We need a tray that carries one 2.5-inch SAS or SATA drive into our new rack server. Data-centre technicians will swap drives from the cold aisle with the machine running and no tools at the rack, and an unlatched drive has to be obvious at a glance. Using a screwdriver to fit the drive on the bench is fine. We'll need 200,000 a year, and I want each one under 3 dollars with assembly, tooling aside.

The drive follows SFF-8201: 69.85 mm wide, up to 100.45 long, 15 high and 250 g. The bay is already fixed. It's 73.6 to 74 mm wide, and the surface above is 18.8 to 19.2 mm over the tray's underside. When home, the drive's connector end sits 120.9 mm behind the cage's front edge. The right cage wall has a slot you can use: 7 mm long, starting 5.4 mm behind that edge, 3 to 9.5 mm above the tray's underside, with 3.5 mm of free depth. The backplane has an activity lamp and a fault lamp, 25.3 and 27.6 mm left of centre and 1 mm above the underside. Both must show at the front.

The connector takes 25 N. Closing must take the tray home from 4 mm out with no more than 15 N from a finger, and releasing it must need under 10 N. People will shove the handle with 30 N when a drive jams and tug it with 50 N when it's latched; neither may break it. Shut, it can stand 5 mm ahead of the cage edge at most. Keep the empty tray under 60 g and the plastics V-0. The drive gives off 9 W into air drawn from the front, which may warm by 15 K. For EMC, air holes in the front's metal can't exceed 5 mm across, and earthing contacts can't be more than 8 mm apart along the top or along either side.

The designer's answer:

**What the bay leaves around the drive**

The narrowest bay leaves (73.6 - 69.85) / 2 = 1.88 mm on each side of the drive. That decides the structure. A moulded side wall 1.6 mm thick would leave 0.28 mm for clearance and springs together, and it would not earth the drive. Sheet steel does better.

A one-piece steel U with a full floor is the obvious form. But closing the floor between the flanges I need anyway means about 50 x 90 mm more of 0.8 mm sheet, or 28 g. That would break the 60 g limit. So I use two separate rails with inward flanges, joined at the front by a plastic bezel. The drive itself ties them together once it is screwed in.

Each rail is 0.8 mm DC01, stamped in a progressive die and zinc plated. At 200,000 a year the die pays for itself, and it asks for one thickness throughout. The rails measure 72.6 mm across, which leaves 0.5 mm a side in the narrowest bay. A leaf spring's tail, staked to the outside, uses about 0.3 mm of that, so 1 mm sheet would not fit. Countersunk dimples 0.45 mm high bring the gap down to 70.1 mm where the drive's M3 screws go in, 76.6 mm apart. Four countersunk M3 x 3.5 screws are packed loose for the bench.

The drive's underside sits 1.7 mm up, so its top is at 16.7 mm, well under the 18.8 mm ceiling.

**The last millimetres to the connector**

A plain push with a latch would need the full 25 N, against 15 N allowed. I need a lever, and the cage's slot gives it something to work against. The handle pivots at the right of the bezel, and its cam nose swings out into the slot. The finger end is 48 mm from the pivot. The nose's front face bears on the slot's edge 4.7 to 6.4 mm from the pivot, and starts drawing from nearly 5 mm out.

At 4 mm out the handle is about 42 degrees open, and the slot's edge also pushes the tray against the bay's left wall, with 0.89 of the nose force. With friction of 0.3 at both places the nose force is 25 / (0.74 - 0.3 x 0.67 - 0.3 x 0.89) = 92 N, which takes about 10 N at the finger. Near the end the connector takes less, but the latch's ramp adds about 5 N, so the total there is about 8 N.

The jammed drive sets the handle's material. 30 N at the handle's end puts 30 x 48 / 6.8 = 212 N near the nose's tip. At a root section 2.9 mm away, 4.4 x 4.6 mm, that is about 40 MPa. Glass-filled PBT carries about 125 MPa, so the handle is PBT-GF30 V0. The bezel and latch are PC-ABS V0. All three are injection moulded, with slides for the cross features.

Nearly shut, the same shove gives about 300 N at the nose and 330 N on the pivot pin. The pin is 2 mm and works at roughly 940 MPa, so it is hardened 420 stainless. A second, identical pin guides the latch. Each has a 2.6 mm knurled head pressed into a 2.55 mm counterbore, and the shield's top leaf then covers it.

**Showing that it is unlatched**

A handle that stays put when released could look shut. A torsion spring, about 20 N mm when shut, throws it out until its heel meets the cage's front edge at about 25 degrees. The hand then swings it on to its stop at 60 degrees, and the handle's heel and neck back the tray out by about 5.5 mm, which unplugs the drive.

The latch slides sideways when a finger pushes its upright rib. It overlaps the handle's tongue by 1.6 mm and travels 2.2 mm, between stops formed by slots on its guide pin. Its coil spring gives 2.1 to 4.3 N. The tongue's ramp runs right up to its holding edge, so the handle either latches or springs back out.

**Air and earthing through the same front**

Carrying 9 W away at 15 K takes 9 / (1.2 x 1.005 x 15) = 0.5 l/s. The handle's two windows alone give about 270 mm², so the air passes at under 2 m/s. The latch has a third.

Behind them stands the EMI shield. A vented plate with a separate gasket strip would be two pieces and two fixings. I fold both from one strip of hard 301 stainless, 0.1 mm thick. It has 40 vents of 3.4 x 3.65 mm, 16 arched fingers on top at a 4.3 mm pitch, and two fingers at each side, 7 mm apart. The top fingers stand 19.56 mm high, so the surface above presses them down by 0.36 to 0.76 mm. As a 9.2 mm cantilever, that is 3 x 190,000 x 0.1 x 0.76 / (2 x 9.2²) = 260 MPa, far from a set.

A leaf spring of 0.2 mm hard 301 in each rail presses on the drive, centres it and earths it to the bay's wall.

**Bringing the lamps forward**

Lamps on a circuit in the tray would need a board and a connector, which works against the cost aim. A moulded light bar 1.2 mm thick does not fit under the drive, because only 0.9 mm is free above the rail's flange. A 0.5 mm fibre does fit. Acrylic burns and rates only HB, against the V-0 asked for, so I use a bundle of fine glass fibres of that thickness. Two of them lie on the wider left flange under 12 mm polyimide tape, with about 0.3 mm left below the drive. Each ends in a funnel in the bezel, facing a clear polycarbonate guide pressed into the latch.

The guides move with the latch. While it is held aside, one guide faces the other lamp's fibre. The lamps read correctly again when it returns.

**Putting it together**

The leaf springs are threaded through the rails and staked. The light guides and coil spring go into the latch, which enters the bezel to the right of its place with its spring slack, is pushed left and pinned. With the latch held aside, the handle and its spring go in and are pinned.

The shield pushes over two pegs on the bezel's back until its lower edge springs into a groove. Each rail comes in between the side fingers, moves out and slides home on its peg. Four 2.2 x 7 screws from the rear clamp rails and shield to the bezel. Fibres, tape and label go on last.

**Against the targets**

- Drive and bay: met. The gap is 70.1 mm for a 69.85 mm drive, the bezel is 73.2 mm wide, and the connector end lies 120.9 mm behind the cage edge.
- Cage slot: met. The nose stands 2.9 mm beyond the bezel, against 3.5 mm free.
- Tools and a visible unlatched state: met. The handle springs out about 25 degrees, which puts its end 20 mm forward.
- Drawing in from 4 mm: met, at about 4.7 mm in the widest bay.
- Closing force: met by calculation, about 10 N against 15 N.
- Release force: met, 4.3 N at the spring plus a little friction, against 10 N.
- 30 N shove on a jammed drive: to be tested. The nose has margin at its section, though I expect about 100 MPa in the sharp corners where cam meets hub. The weaker place is the pin's lower hole in the bezel: about 210 N on 2 x 1.8 mm is 58 MPa, close to PC-ABS's yield, so the hole may stretch. Before release the floor must be thickened round the pin and those corners rounded; neither is in the model yet.
- 50 N tug when latched: to be tested. At the handle's end it puts about 55 N on the latch, or 40 to 50 MPa in its catch, which is not far below PC-ABS's yield. The catch is 2 mm deep and has to be made deeper first.
- Standing ahead of the cage: met, 3.5 mm against 5.
- Mass: met, 49 g against 60.
- V-0: the bezel, handle and latch are in V-0 grades, whose rating must be confirmed at their thinnest walls. The fibres are glass, which doesn't burn. The resin that binds their ends, the small clear guides, tape and label still need their ratings confirmed.
- Air: not shown. The handle's windows pass the flow at under 2 m/s, but above the drive only 18.8 - 16.7 = 2.1 mm is free in the lowest bay. The pressure drop there has to be worked out against the server's fans. The 15 K rise is to be tested in the server.
- EMC: met for air holes, 4.99 mm across the vents' diagonal, and for the top contacts, 4.3 mm apart. The side contacts are 7 mm apart, but in the widest bay they press by only 0.3 mm with the tray centred, and would leave one wall if it sat hard against the other. That misses the 8 mm, so the side fingers must arch out further, by more than the (74 - 73.2) / 2 - 0.3 = 0.1 mm they then lack. But a finger arched 0.2 mm further is bent by 0.9 mm when the bezel's side touches the wall. As a 3.8 mm cantilever that is 3 x 190,000 x 0.1 x 0.9 / (2 x 3.8²) = about 1,800 MPa, too much for hard 301. Even as drawn the finger is bent by 0.7 mm there, which makes about 1,400 MPa and may leave it with a set, so the finger's length and the give at its root have to be worked out. The upper corners have a wider gap between top and side fingers, so emissions are to be tested.
- Lamps at the front: to be tested for brightness, since glass bundles may pass less light than acrylic fibres.
- Cost: not costed. The whole tray with assembly needs pricing against the 3 dollars. Stamped rails, a one-piece shield and one pin for two jobs serve it. Glass fibres may cost more than acrylic ones, and whether they still cost less than a circuit has to be priced.

One weakness remains in handling. Without a drive the rails are long cantilevers, and I expect them to take only about 5 N sideways at their tips before they risk bending. The stress in their tabs and feet is still to be calculated, and these stiffened if it is too high.

I have yet to put the further-arched side fingers, the thicker floor round the pin, the rounded corners between cam and hub and the deeper catch into the model that follows. They hold up the tray's release.

design.py (build123d, millimetres) builds the pieces and their assembly, and ends with product, the parts list, where each made piece names the folder of its shop programs. Its other words: bodies: what moves as one, the first standing still; joins: how the copies of a body hold; joints: a tree, each at 0 in the pose drawn; after: joints that move first; holds_by: the pair that keeps a setting, or hand, or load; flexible: thin and springy; stops: copies that meet at the end of a range; springs: their two ends; order: each copy with the way it comes from, and how far; show: about six seconds of the product at work; set: formed after fitting; part_of: the larger machine; carries: the load of its use; yearly: how many are made in a year; spec: the ratings, loads, sizes and flows of such a product; turn: leaves its place by turning; aside: pushed off its place meanwhile; tools: tool points with their payload.

FILE: design.py
"""2.5-inch hot-swap drive tray. x runs rearward from the bezel's back, y to the left, z up."""
from math import cos, degrees, radians, sin, sqrt, tan

from build123d import *


HEIGHT = 16.2
MID = HEIGHT / 2
LEFT, RIGHT = 1, -1
DRAFT = 0.6
PLAY = 0.2
EDGE_R = 0.4

# Rails: the gap between the dimples and their holes fit a 2.5-inch drive, 69.85 wide, to SFF-8201
RAIL_T, RAIL_R, TAB_R, RAIL_H = 0.8, 0.4, 0.8, 16.5
DRIVE_GAP, DIMPLE_H = 70.1, 0.45
RAIL_IN = DRIVE_GAP / 2 + DIMPLE_H
RAIL_OUT = RAIL_IN + RAIL_T
RAIL_END, RAIL_TIP_R, TIP_X, TIP_RISE = 104.3, 4, 98, 0.3
FLANGE_START, GUSSET_X = 3, 14
FLANGE_END, FLANGE_STEP = 105.8, 34
FLANGE_EDGE = {LEFT: 22.3, RIGHT: 28.3}
FLANGE_TIP_R = {LEFT: 0.5, RIGHT: 2.5}
DRIVE_SEAT_Z = 1.7  # the drive's underside: clear of flanges and film, and so high that the dimples miss the bend
DRIVE_HOLES_X, DRIVE_HOLE_Z = (15.6, 15.6 + 76.6), DRIVE_SEAT_Z + 3
DRIVE_HOLE_D, DIMPLE_D = 4, 4.9  # the dimple's cone takes an M3 x 3.5 drive screw with the head of ISO 7046; four are packed loose
RELIEF_L, RELIEF_Y, RELIEF_Z = 6.6, 34.9, RAIL_T + RAIL_R
UPPER_HOLE_Z, UPPER_HOLE_D = 13.8, 2.8
FINGER_WINDOW_X, FINGER_WINDOW_H = (2.6, 9), 3.4
MID_HOLES, MID_HOLE_D = [(4.4 + 3.1 * i, 7.8) for i in range(3)], 1.7
SMALL_HOLE_D, LOWEST_HOLE_Z = 1, 2.5  # the lower holes keep clear of bend and dimple
SMALL_HOLES = [(10.2, 13.7), (12.6, 13.5), (12.7, 10.3), (11.7, 5.8), (12.1, LOWEST_HOLE_Z), (10.3, LOWEST_HOLE_Z)]
LABEL_X, LABEL_Z, LABEL_T, LABEL_R = (59.2, 86.2), (1.6, 15.6), 0.1, 0.5

# Each rail is screwed to the bezel by a tab from its wall and a foot from its flange, and located by a peg
SCREW_D, SCREW_L, PILOT_D, SCREW_HOLE_D, FOOT_HOLE_D = 2.2, 7, 1.8, 2.4, 2.6
LOW_Z, HIGH_Z, SCREW_EDGE = MID - 4.1, MID + 4.1, 2.2
TAB_SCREW_Y, FOOT_SCREW_Y = {LEFT: 31.6, RIGHT: 26.4}, {LEFT: 22, RIGHT: 26.4}
SCREW_PLACES = [(side * y[side], z) for side in (LEFT, RIGHT) for y, z in ((FOOT_SCREW_Y, LOW_Z), (TAB_SCREW_Y, HIGH_Z))]
PEG_Y, PEG_Z, PEG_D, PEG_L, PEG_HOLE_D = 31.6, {LEFT: LOW_Z, RIGHT: HIGH_Z}, 2, 1.4, 2.1
PEG_PLACES = [(side * PEG_Y, z) for side, z in PEG_Z.items()]
TAB_END, TAB_Z = PEG_Y - SCREW_EDGE, (RAIL_T + RAIL_R + 0.3, HEIGHT - 0.6)
LIP_L, LIP_H = 9, 2.3  # the foot's lip bears on the bezel when the rail is pressed inward

# Leaf springs and their seats in the rails
LEAF_T, LEAF_W, LEAF_R, LEAF_Z = 0.2, 3.8, 0.8, 4.8
LEAF_PRELOAD = 3  # degrees by which the leaf presses on the rail
LEAF_WINDOW_X, LEAF_SLOT_X, LEAF_WINDOW_H = (26, 50), (57, 58.8), 4.4
STAKES_X, STAKE_D, STAKE_H, STAKE_HOLE_D, STAKE_HEAD_D = (62, 74), 2, 0.4, 2.1, 2.7
JIG_HOLES_X, JIG_HOLE_D = (65.5, 70.5), 1.8
DOTS_X = [51.4 + 2.3 * i for i in range(3)] + [62 + 2.5 * i for i in range(6)]
DOTS_APART, DOT_D = 4.7, 0.8  # the lower row keeps a thickness from the bend
LEAF_LINE = [(76, RAIL_OUT + LEAF_T / 2), (58.4, RAIL_OUT + LEAF_T / 2),
             (57.4, RAIL_IN - LEAF_T / 2), (49, RAIL_IN - LEAF_T / 2), (39, RAIL_IN + RAIL_T / 2), (30.8, 31), (29.4, 31.3)]
LEAF_RADII = [LEAF_R] * 5

# EMI shield
SHIELD_T, SHIELD_R, CREST_R = 0.1, 0.4, 1.5
FINGERS, FINGER_PITCH, SLOT_ROOT, SLOT_TIP = 16, 4.3, 1.4, 2.2
SHIELD_HALF = (FINGERS * FINGER_PITCH - SLOT_ROOT) / 2
FOLD_X, FOLD_H, NOTCH_X, TIE_X = -11, 0.9, -10, 1.6
SLOT_X = -10.5  # the fold's upper bend runs on between notches and slots
CREST, TIE_BEND = (-1.8, 19.6), (2.6, 17.9)
LEAD_IN = (4.5, HEIGHT - PLAY)  # the tie bar's edge runs on down to below the bezel's top
SEAT_TOP = HEIGHT - 0.4
GROOVE_X, GROOVE_H = (-5.8, -4.3), 0.8  # under the bezel
HOOK, HOOK_PRELOAD = [(-5.5, 0.6), (-4.5, SHIELD_T / 2)], 3  # the lower leaf's edge is sprung into that groove
SHIELD_LINE = [*HOOK, (SHIELD_T / 2, SHIELD_T / 2), (SHIELD_T / 2, SEAT_TOP + SHIELD_T / 2), (FOLD_X, SEAT_TOP + SHIELD_T / 2),
               (FOLD_X, SEAT_TOP + SHIELD_T / 2 + FOLD_H), CREST, TIE_BEND, LEAD_IN]
SHIELD_RADII = [SHIELD_R] * 5 + [CREST_R, SHIELD_R]
SIDE_FINGERS_Z, SIDE_FINGER_W, SIDE_TIP_R = (4.3, 11.3), 2.8, 1.2
SIDE_LINE = [(SHIELD_T / 2, SHIELD_HALF), (SHIELD_T / 2, 36.4), (4.2, 37.5), (8.6, RAIL_IN - SHIELD_T), (12, RAIL_IN - SHIELD_T)]
SIDE_RADII = [0.8, 4, 1.5]
VENT_W, VENT_H, VENT_WEB, VENT_Y = 3.4, 3.65, 0.4, 27.3
VENT_COLUMNS = {1: range(14), 0: range(15), -1: range(3, 14)}  # of the upper, middle and lower row
VENTS = [(VENT_Y - (VENT_W + VENT_WEB) * i, MID + (VENT_H + VENT_WEB) * row) for row, columns in VENT_COLUMNS.items() for i in columns]

# What is punched in a rail's wall: (x from and to, z, height) and (diameter, places)
RAIL_WINDOWS = [(FINGER_WINDOW_X, z, FINGER_WINDOW_H) for z in SIDE_FINGERS_Z] + [(x, LEAF_Z, LEAF_WINDOW_H) for x in (LEAF_WINDOW_X, LEAF_SLOT_X)]
RAIL_HOLES = [(UPPER_HOLE_D, [(x, UPPER_HOLE_Z) for x in DRIVE_HOLES_X]), (MID_HOLE_D, MID_HOLES), (JIG_HOLE_D, [(x, LEAF_Z) for x in JIG_HOLES_X]),
              (SMALL_HOLE_D, SMALL_HOLES), (DOT_D, [(x, LEAF_Z + way * DOTS_APART / 2) for x in DOTS_X for way in (-1, 1)])]

BEZEL_HALF, BEZEL_FRONT, WALL = 36.6, -12.8, 2.1
BACK_X, CAM_ROOM_X, SET_BACK = -1.6, -1.2, 0.3
STRUTS_Y, STRUT_W = [VENT_Y - (VENT_W + VENT_WEB) * i for i in (3.5, 9.5)], 1
CHEEK_R = 4.5
PIVOT = (BEZEL_FRONT + CHEEK_R, CHEEK_R - BEZEL_HALF)
SIDE_STEP_X, SIDE_STEP_Z = -4, 11.8
OPEN = 60  # degrees that the handle swings
STOP_X, STOP_END_Y, STOP_TOP, NOSE_ROOM_Y = -2.6, -30, 9.4, -35.55
BOSS_X, BOSS_D, BOSS_TIE = -6.4, 2 * SCREW_D, 2.4

# Pins
PIN_D, PIN_L, PIN_SEAT_D, PIN_Z, PIN_LEAD = 2, 15.4, 2.1, 0.3, 0.2
HEAD_D, HEAD_L, HEAD_SEAT_D = 2.6, 0.9, 2.55  # the head's knurl is drawn smooth, at half its depth
HEAD_Z = PIN_Z + PIN_L - HEAD_L
PIN_PROFILE = [(0, 0), (PIN_D / 2 - PIN_LEAD, 0), (PIN_D / 2, PIN_LEAD), (PIN_D / 2, PIN_L - HEAD_L),
               (HEAD_D / 2, PIN_L - HEAD_L), (HEAD_D / 2, PIN_L), (0, PIN_L)]

# Handle spring
TORSION_WIRE, TORSION_R, TORSION_PITCH = 0.55, 1.6, 0.6
TORSION_LEG, TORSION_Z, TORSION_PRELOAD = 6, 10.1, 15
LEG_ANGLE = 30  # of the upper leg, from the rear toward the left; the lower leg points to the left
TORSION_TURNS = 5 + (90 + LEG_ANGLE) / 360
TORSION_OUT = TORSION_R + TORSION_WIRE / 2

# The face that handle and latch share
FACE_X, POST_X = -14.7, -13.5
FACE_HALF, INNER_HALF = MID - PLAY, MID - WALL - 0.25
BEVEL_Z, WINDOW_Z = 2.9, (4.8, 12.8)
SEAM_Y = 16
CLEAR_X = -20  # ahead of everything

# Handle
HANDLE_WINDOWS_Y = [(-9.6, 14), (-22.4, -11.6)]
PAD = [(FACE_X, -22.7), (-18.2, -34.4)]
PAD_RIM, PAD_DEPTH = 0.8, 0.4
HEEL = [(-17.3, -35.2), (-16.2, -33.9), (-14.6, -33.9)]
OVERTRAVEL = 0.35  # of the tip past the latch, before it meets the bezel
SHUT = -round(degrees(OVERTRAVEL / (SEAM_Y - PIVOT[1])), 2)
HANDLE_BACK_X = BEZEL_FRONT - OVERTRAVEL
SCOOP = [(-14.2, -30.8), (HANDLE_BACK_X, -28)]
HUB_R, HUB_TAIL_X = 3.6, -5.8
POCKET_R, POCKET_Z, LEG_SLOT_W, LEG_ROOM = 2.1, 9.7, 1.1, (-8.7, -31)
NECK = [(POST_X, -28), (FACE_X, -30), (-15.7, -33.7), (PIVOT[0], -33.7)]  # from frame to hub
FRAME_X, FRAME_TAPER_Y = BOSS_X - 0.4, -10
CORE_WEB, CORE_END_Y = 1.6, -24.4
CORE_OUT = [(-14.2, -32.6), (-12.4, -32.6), (-11.6, -27), (-11.6, CORE_END_Y), (-12.7, CORE_END_Y), (-12.7, -28), (-13.9, -30.8)]
CAM_Z = (3.8, 8.4)
LOBE_R, LOBE_ANGLE = CHEEK_R - 0.1, 75  # the lobe stays inside the bezel's side as it turns
NOSE_X, NOSE_Y, NOSE_T, NOSE_TIP_R = PIVOT[0] - 1, -39.5, 3, 1  # long enough to find the cage's slot from 5 mm out
NOSE_ROOT_Y, NOSE_ROOT_R = -35.5, 2  # the lobe runs in to the nose's round root, which ends at the cage's wall
NOSE_FLANK, NOSE_BACK = [(NOSE_X + NOSE_T, NOSE_Y), (PIVOT[0] + HUB_R, -35.4)], (-4.8, PIVOT[1])
CATCH_X, CATCH_BITE, TONGUE_HALF = -9.3, 1.6, 2.8
TONGUE_R, RAMP_RISE, RAMP_ANGLE = 0.15, 1.9, 30
TONGUE_X = CATCH_X + RAMP_RISE / tan(radians(RAMP_ANGLE))

# Latch
LATCH_TRAVEL = 2.2
LATCH_WINDOW_END = 28.7
LATCH_RIB = [(FACE_X, 29.3), (-16.7, 30.6), (-16.7, 33.6), (BEZEL_FRONT, 33.8)]
LATCH_BACK_X, LATCH_SIDE_Y = -7.6, 30.4
CATCH_L, CATCH_END_Y, CATCH_ANGLE = 2, 18.4, 35  # steeper than the tongue's ramp
GUIDE_PIN = (-9.8, 22.9)
SPRING_X, SPRING_Y, SPRING_SEAT_T, SPIGOT_D, SPIGOT_L = -9.5, 25.7, 1.5, 2, 6
SPRING_D, SPRING_WIRE, SPRING_COILS, SPRING_FREE = 3.2, 0.4, 10, 10.8
SPRING_FITTED = BEZEL_HALF - WALL - 0.05 - SPRING_Y
SPRING_ROOM, CRADLE_T = SPRING_D / 2 + PLAY, 1.2

# Activity and fault lights: two fibres run from the backplane's lamps along the left flange, under the film, to a light guide each
LIGHTS_Y, LIGHT_Z, LIGHT_W = (25.3, 27.6), 3, 1.2
LIGHT_GRIP, LUG_L, LUG_H = 0.03, 1, 0.8
FIBRE_D, FIBRE_BEND_R = 0.5, 30
FIBRE_BLOCK_TOP, FUNNEL_TIP, FUNNEL_W, FUNNEL_H, FUNNEL_Z = 4.4, 0.9, 1.2, 1.7, 2.65
FILM_T, FILM_START, FILM_EDGE = 0.06, 10, 33.7
RIDGE_HALF, RIDGE_H = 0.9, 0.57  # to the point where a ridge's two flanks would meet
FILM_LINE = [(FLANGE_EDGE[LEFT], FILM_T / 2), *[(y + way * RIDGE_HALF, FILM_T / 2 + RIDGE_H * (not way)) for y in LIGHTS_Y for way in (-1, 0, 1)],
             (FILM_EDGE, FILM_T / 2)]
FILM_RADII = [FIBRE_D / 2] * 6


def span(u, v, mode=Mode.ADD):
    """A rectangle from u[0] to u[1] and from v[0] to v[1]."""
    with Locations((sum(u) / 2, sum(v) / 2)):
        return Rectangle(abs(u[1] - u[0]), abs(v[1] - v[0]), mode=mode)


def outline(*points, mode=Mode.ADD):
    """A polygon through points that may run either way round."""
    turn = sum(a[0] * b[1] - a[1] * b[0] for a, b in zip(points, points[1:] + points[:1]))
    return Polygon(*(points if turn > 0 else points[::-1]), align=None, mode=mode)


def strip(line, radii, thickness):
    """The section of a strip whose middle follows line, with these inner radii at its bends."""
    with BuildSketch() as section:
        with BuildLine():
            FilletPolyline(*line, radius=[r + thickness / 2 for r in radii])
        trace(line_width=thickness)
    return section.sketch


def side_plane(y):
    """Sketch in (x, z) at y; extrudes toward -y."""
    return Plane.XZ.offset(-y)


def front_plane(x):
    """Sketch in (y, z) at x; extrudes toward +x."""
    return Plane.YZ.offset(x)


def about_pivot(x, y, angle):
    """Where the point x, y from the pivot lies once it is turned by angle."""
    turn = radians(angle)
    return PIVOT[0] + x * cos(turn) - y * sin(turn), PIVOT[1] + x * sin(turn) + y * cos(turn)


def tab_outline(side):
    """The free edge of the wall's tab, in (y, z), from its foot to its top. The right one has an ear, which reaches past the cam."""
    end, low = TAB_SCREW_Y[side] - SCREW_EDGE, HIGH_Z - SCREW_EDGE
    return [(TAB_END, TAB_Z[0]), *([(TAB_END, low), (end, low)] if side == RIGHT else []), (end, TAB_Z[1])]


def foot_outline(side):
    """The free edge of the flange's foot, in (y, z), from the lip's end outward."""
    y, top, root = FOOT_SCREW_Y[side], LOW_Z + SCREW_EDGE, RAIL_T + RAIL_R
    return [(y - LIP_L, root), (y - LIP_L, LIP_H), (y - SCREW_EDGE, LIP_H), (y - SCREW_EDGE, top), (y + SCREW_EDGE, top), (y + SCREW_EDGE, root)]


def make_rail(side, staked=True):
    """Drawn as the left rail and mirrored for the right one. Its two studs are peened over the leaf spring."""
    tab_x = SHIELD_T + RAIL_T / 2
    bend_x, wall_y, foot = SHIELD_T + RAIL_T + TAB_R, RAIL_IN + RAIL_T / 2, RAIL_T + RAIL_R
    (lip_y, _), *_, (foot_y, _) = foot_outline(side)
    with BuildPart() as rail:
        with BuildSketch(side_plane(RAIL_OUT)) as wall:
            outline((bend_x, TAB_Z[0]), (FLANGE_START, TAB_Z[0]), (FLANGE_START, foot), (RAIL_END, foot), (RAIL_END, RAIL_H + TIP_RISE),
                    (TIP_X, RAIL_H + TIP_RISE), (TIP_X - 1, RAIL_H), (FLANGE_START + 1, RAIL_H), (FLANGE_START, TAB_Z[1]), (bend_x, TAB_Z[1]))
            fillet(wall.vertices().group_by(Axis.X)[-1].sort_by(Axis.Y)[-1], RAIL_TIP_R)
            for (x0, x1), z, h in RAIL_WINDOWS:
                with Locations(((x0 + x1) / 2, z)):
                    RectangleRounded(x1 - x0, h, EDGE_R, mode=Mode.SUBTRACT)
            for d, places in RAIL_HOLES:
                with Locations(*places):
                    Circle(d / 2, mode=Mode.SUBTRACT)
        extrude(amount=RAIL_T)
        # flange under the drive, slotted below the screws
        with BuildSketch(front_plane(FLANGE_START)):
            add(strip([(wall_y, foot + RAIL_T), (wall_y, RAIL_T / 2), (FLANGE_STEP, RAIL_T / 2)], [RAIL_R], RAIL_T))
            span((0, RAIL_OUT), (0, foot), Mode.INTERSECT)
        extrude(amount=RAIL_END - FLANGE_START)
        with BuildSketch() as flange:
            outline((FLANGE_START, FLANGE_STEP), (FLANGE_START, lip_y), (GUSSET_X, FLANGE_EDGE[side]),
                    (FLANGE_END, FLANGE_EDGE[side]), (FLANGE_END, FLANGE_STEP))
            fillet(flange.vertices().group_by(Axis.X)[-1].sort_by(Axis.Y)[0], FLANGE_TIP_R[side])
        extrude(amount=RAIL_T)
        with BuildSketch():
            for x in DRIVE_HOLES_X:
                span((x - RELIEF_L / 2, x + RELIEF_L / 2), (RELIEF_Y, RAIL_OUT))
        extrude(amount=RELIEF_Z, mode=Mode.SUBTRACT)
        # the wall's tab and the flange's foot lie side by side on the shield
        with BuildSketch(Plane.XY.offset(TAB_Z[0])):
            add(strip([(bend_x + 0.5, wall_y), (tab_x, wall_y), (tab_x, TAB_END)], [TAB_R], RAIL_T))
        extrude(amount=TAB_Z[1] - TAB_Z[0])
        with BuildSketch(side_plane(foot_y)):
            add(strip([(FLANGE_START, RAIL_T / 2), (tab_x, RAIL_T / 2), (tab_x, LIP_H)], [RAIL_R], RAIL_T))
        extrude(amount=foot_y - lip_y)
        with BuildSketch(front_plane(SHIELD_T)):
            outline(*tab_outline(side), *[(FLANGE_STEP, z) for z in TAB_Z[::-1]])
            outline(*foot_outline(side))
        extrude(amount=RAIL_T)
        for d, y, z in ((SCREW_HOLE_D, TAB_SCREW_Y[side], HIGH_Z), (FOOT_HOLE_D, FOOT_SCREW_Y[side], LOW_Z), (PEG_HOLE_D, PEG_Y, PEG_Z[side])):
            with Locations(front_plane(0)), Locations((y, z)):
                Hole(d / 2, depth=1)
        # countersunk dimples: they bear on the drive's sides
        seats = [(x, DRIVE_HOLE_Z) for x in DRIVE_HOLES_X]
        with Locations(side_plane(RAIL_IN - DIMPLE_H / 2)), Locations(*seats):
            Cone(DIMPLE_D / 2 + DIMPLE_H, DIMPLE_D / 2, DIMPLE_H)
        with Locations(*[Plane((x, RAIL_OUT, z), z_dir=(0, 1, 0)) for x, z in seats]):
            CounterSinkHole(DRIVE_HOLE_D / 2, DIMPLE_D / 2 + DIMPLE_H, depth=RAIL_T + DIMPLE_H, counter_sink_angle=90)
        # half-sheared studs
        studs = [(x, LEAF_Z) for x in STAKES_X]
        with BuildSketch(side_plane(RAIL_IN)), Locations(*studs):
            Circle(STAKE_D / 2)
        extrude(amount=-STAKE_H, mode=Mode.SUBTRACT)
        with BuildSketch(side_plane(RAIL_OUT)), Locations(*studs):
            Circle(STAKE_D / 2)
        extrude(amount=-(LEAF_T if staked else STAKE_H))
        if staked:
            with BuildSketch(side_plane(RAIL_OUT + LEAF_T)), Locations(*studs):
                Circle(STAKE_HEAD_D / 2)
            extrude(amount=-(STAKE_H - LEAF_T) * (STAKE_D / STAKE_HEAD_D) ** 2)
        if side == RIGHT:
            mirror(about=Plane.XZ, mode=Mode.REPLACE)
    return rail.part


def make_left_rail():
    return make_rail(LEFT)


def make_right_rail():
    return make_rail(RIGHT)


def make_leaf_spring():
    """The drive pushes the tip outward, and the knee swells through the rail's window onto the bay's wall."""
    with BuildPart() as leaf:
        with BuildSketch():
            add(strip(LEAF_LINE, LEAF_RADII, LEAF_T))
        extrude(amount=LEAF_W / 2, both=True)
        with Locations(side_plane(RAIL_OUT)):
            with Locations(*[(x, 0) for x in STAKES_X]):
                Hole(STAKE_HOLE_D / 2, depth=1)
            with Locations(*[(x, 0) for x in JIG_HOLES_X]):
                Hole(JIG_HOLE_D / 2, depth=1)
    return leaf.part

def make_shield():
    with BuildPart() as shield:
        with BuildSketch(Plane.XZ):
            add(strip(SHIELD_LINE, SHIELD_RADII, SHIELD_T))
        extrude(amount=SHIELD_HALF, both=True)
        # slots between the tapered fingers end at the tie bar; the fold is notched in line with them
        with BuildSketch(Plane.XY.offset(SEAT_TOP + FOLD_H / 2)), GridLocations(0, FINGER_PITCH, 1, FINGERS - 1):
            slot = [(SLOT_X, SLOT_ROOT), (CREST[0], SLOT_TIP), (TIE_X, SLOT_TIP)]
            outline(*[(x, w / 2) for x, w in slot], *[(x, -w / 2) for x, w in slot[::-1]])
        extrude(amount=CREST[1] - SEAT_TOP, mode=Mode.SUBTRACT)
        with BuildSketch(Plane.XY.offset(MID)), GridLocations(0, FINGER_PITCH, 1, FINGERS - 1):
            span((FOLD_X - 1, NOTCH_X), (-SLOT_ROOT / 2, SLOT_ROOT / 2))
        extrude(amount=SEAT_TOP + SHIELD_T + SHIELD_R - MID, mode=Mode.SUBTRACT)
        with BuildSketch(front_plane(0)):
            with Locations(*VENTS):
                Rectangle(VENT_W, VENT_H)
            with Locations(*SCREW_PLACES, *PEG_PLACES):
                Circle(SCREW_HOLE_D / 2)
            with Locations(*[(y, FUNNEL_Z) for y in LIGHTS_Y]):
                Circle(FUNNEL_H / 2)
        extrude(amount=SHIELD_T, mode=Mode.SUBTRACT)
        with BuildPart(mode=Mode.PRIVATE) as finger:
            with BuildSketch():
                add(strip(SIDE_LINE, SIDE_RADII, SHIELD_T))
            extrude(amount=SIDE_FINGER_W / 2, both=True)
            fillet(finger.edges().filter_by(Axis.Y).group_by(Axis.X)[-1], SIDE_TIP_R)
        with Locations(*[Location((0, 0, z), (turn, 0, 0)) for z in SIDE_FINGERS_Z for turn in (0, 180)]):
            add(finger.part)
    return shield.part


def bezel_outside():
    """The bezel's drafted block, with the seat for the shield's top leaf and room for its two bends."""
    with BuildPart() as block:
        with BuildSketch(front_plane(BEZEL_FRONT)):
            span((-BEZEL_HALF, BEZEL_HALF), (0, HEIGHT))
        extrude(amount=-BEZEL_FRONT, taper=DRAFT)
        front = FOLD_X - 0.3
        low = SEAT_TOP + front * tan(radians(DRAFT))
        with BuildSketch(Plane.XZ):
            outline((front, HEIGHT), (front, SEAT_TOP), (-SHIELD_R, low), (0, low - SHIELD_R), (0, HEIGHT))
            outline((0, 0), (-SHIELD_R - SHIELD_T, 0), (0, SHIELD_R + SHIELD_T))
        extrude(amount=SHIELD_HALF + PLAY, both=True, mode=Mode.SUBTRACT)
    return block.part


def rear_holes():
    """The cored holes in which the screws form their threads, and the funnels that lead the fibres to the light guides"""
    with BuildPart() as holes:
        with BuildSketch(front_plane(0)), Locations(*SCREW_PLACES):
            Circle(PILOT_D / 2)
        extrude(amount=BOSS_X, taper=DRAFT)
        for y in LIGHTS_Y:
            with BuildSketch(front_plane(0)), Locations((y, FUNNEL_Z)):
                Rectangle(FUNNEL_W, FUNNEL_H)
            with BuildSketch(front_plane(BOSS_X)), Locations((y, LIGHT_Z)):
                Rectangle(FUNNEL_TIP, FUNNEL_TIP)
            loft()
    return holes.part


def make_bezel():
    with BuildPart() as bezel:
        add(bezel_outside())
        # hollow; its back wall is open before the shield's vents, but for two struts
        with BuildSketch(front_plane(BEZEL_FRONT)):
            span((WALL - BEZEL_HALF, BEZEL_HALF - WALL), (WALL, HEIGHT - WALL))
        extrude(amount=BACK_X - BEZEL_FRONT, taper=DRAFT, mode=Mode.SUBTRACT)
        with BuildSketch(front_plane(0)):
            with Locations(*VENTS):
                Rectangle(VENT_W + VENT_WEB, VENT_H + VENT_WEB)
            with Locations(*[(y, MID) for y in STRUTS_Y]):
                Rectangle(STRUT_W, HEIGHT, mode=Mode.SUBTRACT)
            span((-BEZEL_HALF, BEZEL_HALF), (WALL + PLAY, HEIGHT - WALL - PLAY), Mode.INTERSECT)
        extrude(amount=BACK_X, mode=Mode.SUBTRACT)
        # the right side is open for the cam, between two round cheeks
        for x, z in ((CAM_ROOM_X, SIDE_STEP_Z), (SIDE_STEP_X, HEIGHT - WALL)):
            with BuildSketch(front_plane(BEZEL_FRONT)):
                span((-BEZEL_HALF - 1, PIVOT[1]), (WALL, z))
            extrude(amount=x - BEZEL_FRONT, taper=DRAFT, mode=Mode.SUBTRACT)
        with BuildSketch() as plan:
            span((BEZEL_FRONT, 1), (-BEZEL_HALF, BEZEL_HALF))
            fillet(plan.vertices().group_by(Axis.X)[0].sort_by(Axis.Y)[0], CHEEK_R)
            chamfer(plan.vertices().group_by(Axis.X)[0].sort_by(Axis.Y)[-1], EDGE_R)
        extrude(amount=HEIGHT, mode=Mode.INTERSECT)
        # the left wall stands back, so that the latch slides on roof and floor alone
        with BuildSketch(front_plane(BEZEL_FRONT)):
            span((0, BEZEL_HALF), (WALL, HEIGHT - WALL))
        extrude(amount=SET_BACK, taper=DRAFT, mode=Mode.SUBTRACT)
        # stop: the nose of the open handle lies flat on its slanted face, with its tip in a window of the back wall
        (x0, y0), (x1, y1) = [about_pivot(x - PIVOT[0], y - PIVOT[1], OPEN) for x, y in NOSE_FLANK]
        face = [(x, y0 + (y1 - y0) * (x - x0) / (x1 - x0)) for x in (STOP_X, CAM_ROOM_X)]
        with BuildSketch(Plane.XY.offset(WALL)):
            outline(*face, (CAM_ROOM_X, STOP_END_Y), (STOP_X, STOP_END_Y))
        extrude(amount=STOP_TOP - WALL)
        with BuildSketch(front_plane(0)):
            span((NOSE_ROOM_Y, face[1][1]), (CAM_Z[0] - 2 * PLAY, CAM_Z[1] + 2 * PLAY))
        extrude(amount=CAM_ROOM_X, mode=Mode.SUBTRACT)
        # seat for the upper leg of the handle's spring
        with BuildSketch(Plane.XY.offset(SIDE_STEP_Z)):
            x0, y0 = about_pivot(0, -TORSION_OUT, LEG_ANGLE)
            outline(*[(x, y0 + (x - x0) * tan(radians(LEG_ANGLE))) for x in (SIDE_STEP_X, BACK_X)], (BACK_X, y0), (SIDE_STEP_X, y0))
        extrude(amount=HEIGHT - WALL - SIDE_STEP_Z)
        # screw bosses, tied to roof and floor, and the block that holds the fibres' ends
        with BuildSketch(front_plane(BOSS_X)):
            with Locations(*SCREW_PLACES):
                Circle(BOSS_D / 2)
            for y, z in SCREW_PLACES:
                span((y - BOSS_TIE / 2, y + BOSS_TIE / 2), (z, WALL - PLAY if z < MID else HEIGHT - WALL + PLAY))
            span((FOOT_SCREW_Y[LEFT], LATCH_SIDE_Y), (WALL - PLAY, FIBRE_BLOCK_TOP))
        extrude(amount=-BOSS_X, taper=-DRAFT)
        add(rear_holes(), mode=Mode.SUBTRACT)
        # cradle for the outer end of the latch's spring, open to the front
        wall_y, mouth = BEZEL_HALF - WALL, front_plane(SPRING_X - SPRING_ROOM)
        with BuildPart():
            with BuildSketch(mouth), Locations((wall_y, MID)):
                Rectangle(2 * CRADLE_T, 2 * (SPRING_ROOM + CRADLE_T))
            extrude(amount=BACK_X - SPRING_X + SPRING_ROOM, taper=-DRAFT)
            with BuildSketch(mouth), Locations((wall_y, MID)):
                Rectangle(4 * CRADLE_T, 2 * SPRING_ROOM)
            extrude(amount=2 * SPRING_ROOM, taper=DRAFT, mode=Mode.SUBTRACT)
        # pegs for shield and rails, and the groove for the shield's lower edge
        with BuildSketch(front_plane(0)), Locations(*PEG_PLACES):
            Circle(PEG_D / 2)
        extrude(amount=PEG_L)
        chamfer(bezel.edges().group_by(Axis.X)[-1], PIN_LEAD)
        with BuildSketch(Plane.XZ):
            span(GROOVE_X, (0, GROOVE_H))
        extrude(amount=SHIELD_HALF + PLAY, both=True, mode=Mode.SUBTRACT)
        with Locations(*[(*place, HEIGHT) for place in (PIVOT, GUIDE_PIN)]):
            CounterBoreHole(PIN_SEAT_D / 2, HEAD_SEAT_D / 2, HEIGHT - HEAD_Z, depth=HEIGHT)
    return bezel.part


def front_openings(recess_y, windows_y, back_x):
    """What a slide forms in handle and latch: the recess over the bevelled lower strip, and the windows."""
    with BuildPart() as cut:
        with BuildSketch(side_plane(recess_y[1])):
            outline((CLEAR_X, BEVEL_Z), (FACE_X, BEVEL_Z), (POST_X, WINDOW_Z[0]), (POST_X, WINDOW_Z[1]), (CLEAR_X, WINDOW_Z[1]))
        extrude(amount=recess_y[1] - recess_y[0])
        with BuildSketch(front_plane(POST_X)):
            for y in windows_y:
                span(y, WINDOW_Z)
        extrude(amount=back_x - POST_X, taper=DRAFT)
    return cut.part


def handle_openings():
    """The handle's windows and the label recess in its pad."""
    (x0, y0), (x1, y1) = PAD
    floor = [(x0 + (x1 - x0) * (y - y0) / (y1 - y0) + PAD_DEPTH, y) for y in (y0 - PAD_RIM, y1 + PAD_RIM)]
    with BuildPart() as cut:
        add(front_openings((HANDLE_WINDOWS_Y[1][0], SEAM_Y + 1), HANDLE_WINDOWS_Y, TONGUE_X + 1))
        with BuildSketch(Plane.XY.offset(MID)):
            outline(*floor, *[(CLEAR_X, y) for x, y in floor[::-1]])
        extrude(amount=FACE_HALF - PAD_RIM, both=True)
    return cut.part


def make_handle():
    tip, middle = SEAM_Y - PLAY / 2, Plane.XY.offset(MID)
    with BuildPart() as handle:
        # front plate and pad; the pad's heel pushes on the cage to unplug the drive
        with BuildSketch(middle) as plate:
            with BuildLine():
                Polyline(SCOOP[1], (HANDLE_BACK_X, tip), (FACE_X, tip), *PAD, *HEEL)
                ThreePointArc(HEEL[-1], *SCOOP)
            make_face()
            fillet(plate.vertices().sort_by(Axis.X)[0], EDGE_R)
        extrude(amount=FACE_HALF, both=True, taper=DRAFT)
        # frame and hub, which lie inside the bezel
        with BuildSketch(middle):
            outline((POST_X, tip), *NECK, (FRAME_X, PIVOT[1]), (FRAME_X, FRAME_TAPER_Y), (CATCH_X + PLAY, tip))
        extrude(amount=INNER_HALF, both=True, taper=DRAFT)
        with BuildSketch(middle):
            with BuildLine():
                hub = CenterArc(PIVOT, HUB_R, 0, 270)
                Polyline(hub @ 1, (HUB_TAIL_X, PIVOT[1] - HUB_R), hub @ 0)
            make_face()
        extrude(amount=INNER_HALF, both=True, taper=DRAFT)
        # cam: its nose stands in the cage's slot and draws the tray home
        with BuildSketch(Plane.XY.offset(CAM_Z[1])) as cam:
            with BuildLine():
                lobe = RadiusArc(about_pivot(0, -LOBE_R, -LOBE_ANGLE), (NOSE_X, NOSE_ROOT_Y), -LOBE_R)
                Polyline(lobe @ 1, (NOSE_X, NOSE_Y), *NOSE_FLANK, NOSE_BACK, PIVOT, lobe @ 0)
            make_face()
            for corner, radius in (((NOSE_X, NOSE_ROOT_Y), NOSE_ROOT_R), ((NOSE_X, NOSE_Y), NOSE_TIP_R), (NOSE_FLANK[0], EDGE_R)):
                fillet(cam.vertices().sort_by_distance(corner)[0], radius)
        extrude(amount=CAM_Z[0] - CAM_Z[1], taper=DRAFT)
        # tongue: a square face for the latch to hold, and a ramp that runs right up to it
        with BuildSketch(middle) as tongue:
            reach, root = tip + PLAY + CATCH_BITE, HANDLE_WINDOWS_Y[0][1] + PLAY
            outline((CATCH_X, root), (CATCH_X, reach), (TONGUE_X, reach - RAMP_RISE), (TONGUE_X, root))
            fillet(tongue.vertices().sort_by(Axis.Y)[-1], TONGUE_R)
        extrude(amount=TONGUE_HALF, both=True)
        add(handle_openings(), mode=Mode.SUBTRACT)
        # room for the spring: a pocket for its coil, a slot for its lower leg and a step for the upper one
        slot_x = (PIVOT[0] - TORSION_OUT, PIVOT[0] - TORSION_OUT + LEG_SLOT_W)
        with BuildSketch(Plane.XY.offset(SIDE_STEP_Z)):
            span((LEG_ROOM[0], 0), (-BEZEL_HALF, LEG_ROOM[1]))
        extrude(amount=HEIGHT, mode=Mode.SUBTRACT)
        with BuildSketch(Plane.XY.offset(POCKET_Z)):
            with Locations(PIVOT):
                Circle(POCKET_R)
            span(slot_x, (PIVOT[1], CORE_END_Y))
        extrude(amount=HEIGHT, taper=-DRAFT, mode=Mode.SUBTRACT)
        with BuildSketch(middle.offset(-CORE_WEB / 2)):
            span(slot_x, (PIVOT[1] + HUB_R, CORE_END_Y))
        extrude(amount=-MID, taper=-DRAFT, mode=Mode.SUBTRACT)
        # the neck is cored from above and below
        for way in (1, -1):
            with BuildSketch(middle.offset(way * CORE_WEB / 2)):
                outline(*CORE_OUT)
            extrude(amount=way * MID, taper=-DRAFT, mode=Mode.SUBTRACT)
        with Locations(PIVOT):
            Hole((PIN_D + PLAY) / 2, depth=HEIGHT)
    return handle.part


def latch_openings():
    """The latch's window, which runs on between the catch and the spring's seat, and the holes for the light guides."""
    edge, front, seat = SEAM_Y + PLAY / 2, CATCH_X - CATCH_L, SPRING_Y - SPRING_SEAT_T
    with BuildPart() as cut:
        add(front_openings((SEAM_Y - 1, LATCH_RIB[0][1]), [(SEAM_Y - 1, LATCH_WINDOW_END)], LATCH_BACK_X + 1))
        with BuildSketch():
            outline((CATCH_X, edge), (0, edge), (0, CATCH_END_Y), (front, CATCH_END_Y), (front, edge + CATCH_L * tan(radians(CATCH_ANGLE))))
            outline((SPRING_X - SPRING_D / 2, seat), (0, seat - PLAY), (0, BEZEL_HALF), (SPRING_X - SPRING_D / 2, BEZEL_HALF))
        extrude(amount=HEIGHT, mode=Mode.SUBTRACT)
        with BuildSketch(front_plane(CLEAR_X)), Locations(*[(y, LIGHT_Z) for y in LIGHTS_Y]):
            Rectangle(LIGHT_W - LIGHT_GRIP, LIGHT_W - LIGHT_GRIP)
        extrude(amount=BEZEL_FRONT - CLEAR_X)
    return cut.part


def spring_room():
    """What a slide forms in the latch from the left: the room round the spring's spigot"""
    with BuildPart() as room:
        with BuildSketch(side_plane(BEZEL_HALF)):
            span((SPRING_X - SPRING_ROOM - PLAY, LATCH_BACK_X + 1), WINDOW_Z)
        extrude(amount=BEZEL_HALF - SPRING_Y, taper=DRAFT)
    return room.part


def make_latch():
    edge, middle = SEAM_Y + PLAY / 2, Plane.XY.offset(MID)
    with BuildPart() as latch:
        with BuildSketch(middle) as plate:
            outline((BEZEL_FRONT, edge), (FACE_X, edge), *LATCH_RIB)
            fillet(plate.vertices().group_by(Axis.X)[0], EDGE_R)
        extrude(amount=FACE_HALF, both=True, taper=DRAFT)
        # body that slides in the bezel; the back of its catch holds the handle's tongue
        with BuildSketch(middle):
            span((POST_X, CATCH_X), (edge, LATCH_SIDE_Y))
            span((POST_X, LATCH_BACK_X), (CATCH_END_Y + PLAY, LATCH_SIDE_Y))
        extrude(amount=INNER_HALF, both=True, taper=DRAFT)
        add([latch_openings(), spring_room()], mode=Mode.SUBTRACT)
        # a channel for each light guide; the rib between them keeps the two lights apart
        with BuildSketch(Plane.XY.offset(LIGHT_Z + (LIGHT_W + PLAY) / 2)):
            for y in LIGHTS_Y:
                span((BEZEL_FRONT, 0), (y - (LIGHT_W + PLAY) / 2, y + (LIGHT_W + PLAY) / 2))
        extrude(amount=-MID, taper=-DRAFT, mode=Mode.SUBTRACT)
        # spigot for the spring
        with BuildSketch(side_plane(SPRING_Y)), Locations((SPRING_X, MID)):
            Circle(SPIGOT_D / 2)
        extrude(amount=-SPIGOT_L, taper=DRAFT)
        # slots on the guide pin: their ends are the latch's stops
        with BuildSketch(), Locations((GUIDE_PIN[0], GUIDE_PIN[1] - LATCH_TRAVEL / 2)):
            SlotOverall(LATCH_TRAVEL + PIN_D, PIN_D + PLAY, rotation=90)
        extrude(amount=HEIGHT, mode=Mode.SUBTRACT)
    return latch.part


def make_light_guide():
    """A square bar, pressed into the latch up to its lug. Its rear end faces a fibre."""
    half = LIGHT_W / 2
    with BuildPart() as guide:
        with BuildSketch(Plane.XZ):
            span((FACE_X, LATCH_BACK_X), (-half, half))
            span((LATCH_BACK_X, LATCH_BACK_X + LUG_L), (-half, half + LUG_H))
        extrude(amount=half, both=True)
    return guide.part


def make_fibre():
    """It lies on the flange, and rises in two arcs ahead of the drive to the height of the lights."""
    front, low = BOSS_X + PLAY / 2, RAIL_T + FIBRE_D / 2
    rise = (LIGHT_Z - low) / 2
    run = sqrt(rise * (2 * FIBRE_BEND_R - rise))
    with BuildPart() as fibre:
        with BuildLine(Plane.XZ) as core:
            Line((FLANGE_END, low), (front + 2 * run, low))
            RadiusArc((front + 2 * run, low), (front + run, low + rise), FIBRE_BEND_R)
            RadiusArc((front + run, low + rise), (front, LIGHT_Z), -FIBRE_BEND_R)
        with BuildSketch(front_plane(FLANGE_END)), Locations((0, low)):
            Circle(FIBRE_D / 2)
        sweep(path=core.wire())
    return fibre.part


def make_handle_spring():
    """Closing the handle winds it tighter. The lower leg bears on the handle, the upper one on the bezel."""
    with BuildPart() as spring:
        with BuildLine() as wire:
            coil = Helix(TORSION_PITCH, TORSION_TURNS * TORSION_PITCH, TORSION_R)
            leg = Line((TORSION_R, -TORSION_LEG, 0), coil @ 0)
            PolarLine(coil @ 1, TORSION_LEG, 180 + LEG_ANGLE)
        with BuildSketch(Plane(leg @ 0, z_dir=leg % 0)):
            Circle(TORSION_WIRE / 2)
        sweep(path=wire.wire())
    return spring.part


def make_latch_spring():
    """A coil on the latch's spigot, against the bezel's left wall; drawn as a tube"""
    with BuildPart() as spring:
        with BuildSketch():
            Circle(SPRING_D / 2)
            Circle(SPRING_D / 2 - SPRING_WIRE, mode=Mode.SUBTRACT)
        extrude(amount=SPRING_FITTED)
    return spring.part


def make_film():
    """A length of 12 mm tape, rubbed down over the two fibres."""
    with BuildPart() as film:
        with BuildSketch(front_plane(FILM_START)):
            add(strip(FILM_LINE, FILM_RADII, FILM_T))
        extrude(amount=FLANGE_END - FILM_START)
    return film.part


def make_label():
    with BuildPart() as label:
        with BuildSketch() as blank:
            span(LABEL_X, LABEL_Z)
            fillet(blank.vertices(), LABEL_R)
        extrude(amount=LABEL_T)
    return label.part


def make_pin():
    """Hardened; its knurled head is pressed home in the bezel's roof, and the shield's top leaf covers it."""
    with BuildPart() as pin:
        with BuildSketch(Plane.XZ):
            outline(*PIN_PROFILE)
        revolve()
    return pin.part


def make_screw():
    """Pan-head screw for plastics."""
    r = SCREW_D / 2
    with BuildPart() as screw:
        with BuildSketch(Plane.XZ):
            outline((0, -SCREW_L), (0.2, -SCREW_L), (r, 1.76 - SCREW_L), (r, 0), (2.1, 0), (2.1, 1.06), (1.4, 1.83), (0, 1.83))
        revolve()
    return screw.part

if __name__ == "__main__":
    leaf, pin, screw, guide, fibre = make_leaf_spring(), make_pin(), make_screw(), make_light_guide(), make_fibre()
    assembly = Compound(children=[
        Location() * make_bezel(),  # Bezel-1
        Location() * make_handle(),  # Handle-1
        Location() * make_latch(),  # Latch-1
        *[Location((0, y, LIGHT_Z)) * guide for y in LIGHTS_Y],  # Light guide
        *[Location((0, y, 0)) * fibre for y in LIGHTS_Y],  # Optical fibre
        Location((*PIVOT, TORSION_Z), (0, 0, 180)) * make_handle_spring(),  # Handle spring-1
        Location((SPRING_X, SPRING_Y, MID), (-90, 0, 0)) * make_latch_spring(),  # Latch spring-1
        *[Location((*place, PIN_Z)) * pin for place in (PIVOT, GUIDE_PIN)],  # Pin
        Location() * make_shield(),  # EMI shield-1
        Location() * make_left_rail(),  # Left rail-1
        Location() * make_right_rail(),  # Right rail-1
        *[Location((0, 0, LEAF_Z), (turn, 0, 0)) * leaf for turn in (0, 180)],  # Leaf spring
        Location((0, 0, RAIL_T)) * make_film(),  # Insulating film-1
        Location((0, RAIL_IN, 0), (90, 0, 0)) * make_label(),  # Label-1
        *[Location((SHIELD_T + RAIL_T, y, z), (0, 90, 0)) * screw for y, z in SCREW_PLACES],  # Screw
    ])

FRONT, REAR, ABOVE = [-1, 0, 0], [1, 0, 0], [0, 0, 1]
GUIDES, FIBRES = ["Light guide-1", "Light guide-2"], ["Optical fibre-1", "Optical fibre-2"]
product = {
    "name": "2.5-inch hot-swap drive tray",
    "yearly": 200000,
    "part_of": "rack server",
    "pieces": {
        "Bezel": {"folder": "bezel", "material": "PC-ABS V0", "finish": "black plastic"},
        "Handle": {"folder": "handle", "material": "PBT-GF30 V0", "finish": "black plastic"},
        "Latch": {"folder": "latch", "material": "PC-ABS V0", "finish": "black plastic"},
        "Light guide": {"folder": "light_guide", "material": "PC", "finish": "clear"},
        "Optical fibre": {"bought": f"glass optical fibre bundle {FIBRE_D} x 112", "material": "glass", "finish": "clear", "flexible": True},
        "Handle spring": {"folder": "handle_spring", "material": "stainless spring steel 301", "finish": "stainless steel"},
        "Latch spring": {"folder": "latch_spring", "material": "stainless steel 304", "finish": "stainless steel"},
        "EMI shield": {"folder": "shield", "material": "stainless spring steel 301", "finish": "stainless steel", "flexible": True},
        "Left rail": {"folder": "left_rail", "material": "steel DC01", "finish": "zinc steel", "set": True},
        "Right rail": {"folder": "right_rail", "material": "steel DC01", "finish": "zinc steel", "set": True},
        "Leaf spring": {"folder": "leaf_spring", "material": "stainless spring steel 301", "finish": "stainless steel", "flexible": True},
        "Insulating film": {"bought": f"polyimide adhesive tape 12 x {FILM_T}, UL 510, 96 long", "material": "polyimide", "finish": "#d9a21b plastic", "flexible": True},
        "Label": {"folder": "label", "material": "PET", "finish": "white plastic"},
        "Pin": {"folder": "pin", "material": "stainless steel 420", "finish": "stainless steel"},
        "Screw": {"bought": f"TAPPING {SCREW_D}x{SCREW_L}"},
    },
    "bodies": {"frame": ["Bezel-1"], "handle": ["Handle-1"], "latch": ["Latch-1", *GUIDES]},
    "joins": [["Pin-1", "Bezel-1", "press"], ["Pin-2", "Bezel-1", "press"], *[[guide, "Latch-1", "press"] for guide in GUIDES],
              ["Left rail-1", "Leaf spring-1", "stake"], ["Right rail-1", "Leaf spring-2", "stake"],
              *[["Insulating film-1", under, "glue"] for under in ("Left rail-1", *FIBRES)], ["Label-1", "Left rail-1", "glue"]],  # both are self-adhesive
    "joints": [
        {"name": "latch", "type": "slide", "on": "frame", "moves": "latch", "at": [*GUIDE_PIN, MID], "axis": [0, 1, 0], "range": [0, LATCH_TRAVEL]},
        {"name": "handle", "type": "hinge", "on": "frame", "moves": "handle", "at": [*PIVOT, MID], "axis": ABOVE, "range": [SHUT, OPEN],
         "after": {"latch": LATCH_TRAVEL}, "holds_by": ["Latch-1", "Handle-1"]},  # on closing, the tongue's ramp moves the latch
    ],
    "stops": [{"joint": "latch", "at": at, "between": ["Latch-1", "Pin-2"]} for at in (0, LATCH_TRAVEL)]
    + [{"joint": "handle", "at": at, "between": ["Handle-1", "Bezel-1"]} for at in (SHUT, OPEN)],
    "springs": [
        {"copy": "Latch spring-1", "from": ["latch", [SPRING_X, SPRING_Y, MID]], "to": ["frame", [SPRING_X, SPRING_Y + SPRING_FITTED, MID]]},
        {"copy": "Handle spring-1", "from": ["handle", [PIVOT[0] - TORSION_R, PIVOT[1] + TORSION_LEG, TORSION_Z]],
         "to": ["frame", [*about_pivot(TORSION_LEG, -TORSION_R, LEG_ANGLE), TORSION_Z + TORSION_TURNS * TORSION_PITCH]]},
    ],
    "order": [
        # each leaf's tail goes through its slot at a slant, and is then swung down over the studs
        *[{"group": name, "steps": [{"put": [rail]}, {"put": [leaf], "from": [-0.5, -side * 0.866, 0], "travel": 25,
                                                      "turn": {"at": [sum(LEAF_SLOT_X) / 2, side * (RAIL_IN + RAIL_T / 2), LEAF_Z], "axis": ABOVE, "angle": side * 60}}]}
          for name, rail, leaf, side in (("left side", "Left rail-1", "Leaf spring-1", LEFT), ("right side", "Right rail-1", "Leaf spring-2", RIGHT))],
        {"group": "lever", "steps": [{"put": ["Handle-1"]}, {"put": ["Handle spring-1"], "from": ABOVE, "travel": 10}]},
        {"group": "slider", "steps": [{"put": ["Latch-1"]}, {"put": GUIDES, "from": REAR, "travel": 12},
                                      {"put": ["Latch spring-1"], "from": [0, 1, 0], "travel": 12}]},
        {"put": ["Bezel-1"]},
        # the slider goes in to the right of its place, with its spring slack, and is then pushed to the left and pinned
        {"put": ["@slider"], "path": [[0, SPRING_FITTED - SPRING_FREE - PLAY, 0], [-20, 0, 0]]},
        {"put": ["Pin-2"], "from": ABOVE, "travel": 20},
        {"put": ["@lever"], "from": FRONT, "travel": 20, "aside": {copy: [0, LATCH_TRAVEL, 0] for copy in ("Latch-1", *GUIDES)}},
        {"put": ["Pin-1"], "from": ABOVE, "travel": 20},
        {"put": ["EMI shield-1"], "from": REAR, "travel": 20},
        # each rail comes in between the side fingers, moves out until their tips pass its windows, and slides home onto its peg
        {"put": ["@left side"], "path": [[3.5, 0, 0], [0, -1.3, 0], [20, 0, 0]]},
        {"put": ["@right side"], "path": [[3.5, 0, 0], [0, 1.3, 0], [20, 0, 0]]},
        {"put": [f"Screw-{n}" for n in range(1, 5)], "from": REAR, "travel": 10},
        {"put": FIBRES, "path": [[12, 0, 0], [0, -15, 5]]},
        {"put": ["Insulating film-1"], "path": [[0, 0, 0.8], [0, -20, 0]]},
        {"put": ["Label-1"], "from": [0, -1, 0], "travel": 20},
    ],
    "show": [{"move": {"latch": LATCH_TRAVEL}, "seconds": 0.8}, {"move": {"handle": OPEN}, "seconds": 1}, {"move": {"latch": 0}, "seconds": 0.8},
             {"move": {"handle": 8}, "seconds": 2}, {"move": {"handle": 2, "latch": LATCH_TRAVEL}, "seconds": 0.5},
             {"move": {"handle": SHUT}, "seconds": 0.3}, {"move": {"latch": 0}, "seconds": 0.3}, {"move": {"handle": 0}, "seconds": 0.1}],
    "carries": [{"on": ["Left rail-1", "Right rail-1"], "newtons": 2.5}],
    "spec": {
        "mates": [["Left rail-1", "drive 2.5 bay"]],
        "swap": {"pull": FRONT, "grip": "Handle-1", "release": "latch", "tools": False},
        "air": {"in": FRONT, "watts": 9, "rise": 15},
        "size": [124, 77, 19.6], "grams": 49,
        "loads": [{"joint": "handle", "newtons": 30}, {"joint": "latch", "newtons": 30},  # a finger's full force
                  {"on": "Handle-1", "newtons": 50, "way": FRONT, "at": [CATCH_X, 0, WINDOW_Z[0] - 1]},  # a pull on the latched handle
                  {"on": "Latch-1", "newtons": 33, "way": FRONT, "at": [CATCH_X, SEAM_Y + CATCH_BITE / 2, MID]},  # the latch's share of it
                  {"on": "Handle-1", "newtons": 240, "way": REAR, "at": [NOSE_X, -BEZEL_HALF - 1, sum(CAM_Z) / 2]},
                  {"on": "Handle-1", "newtons": 207, "way": REAR, "at": [NOSE_X, NOSE_Y + 0.6, sum(CAM_Z) / 2]}],
    },
}
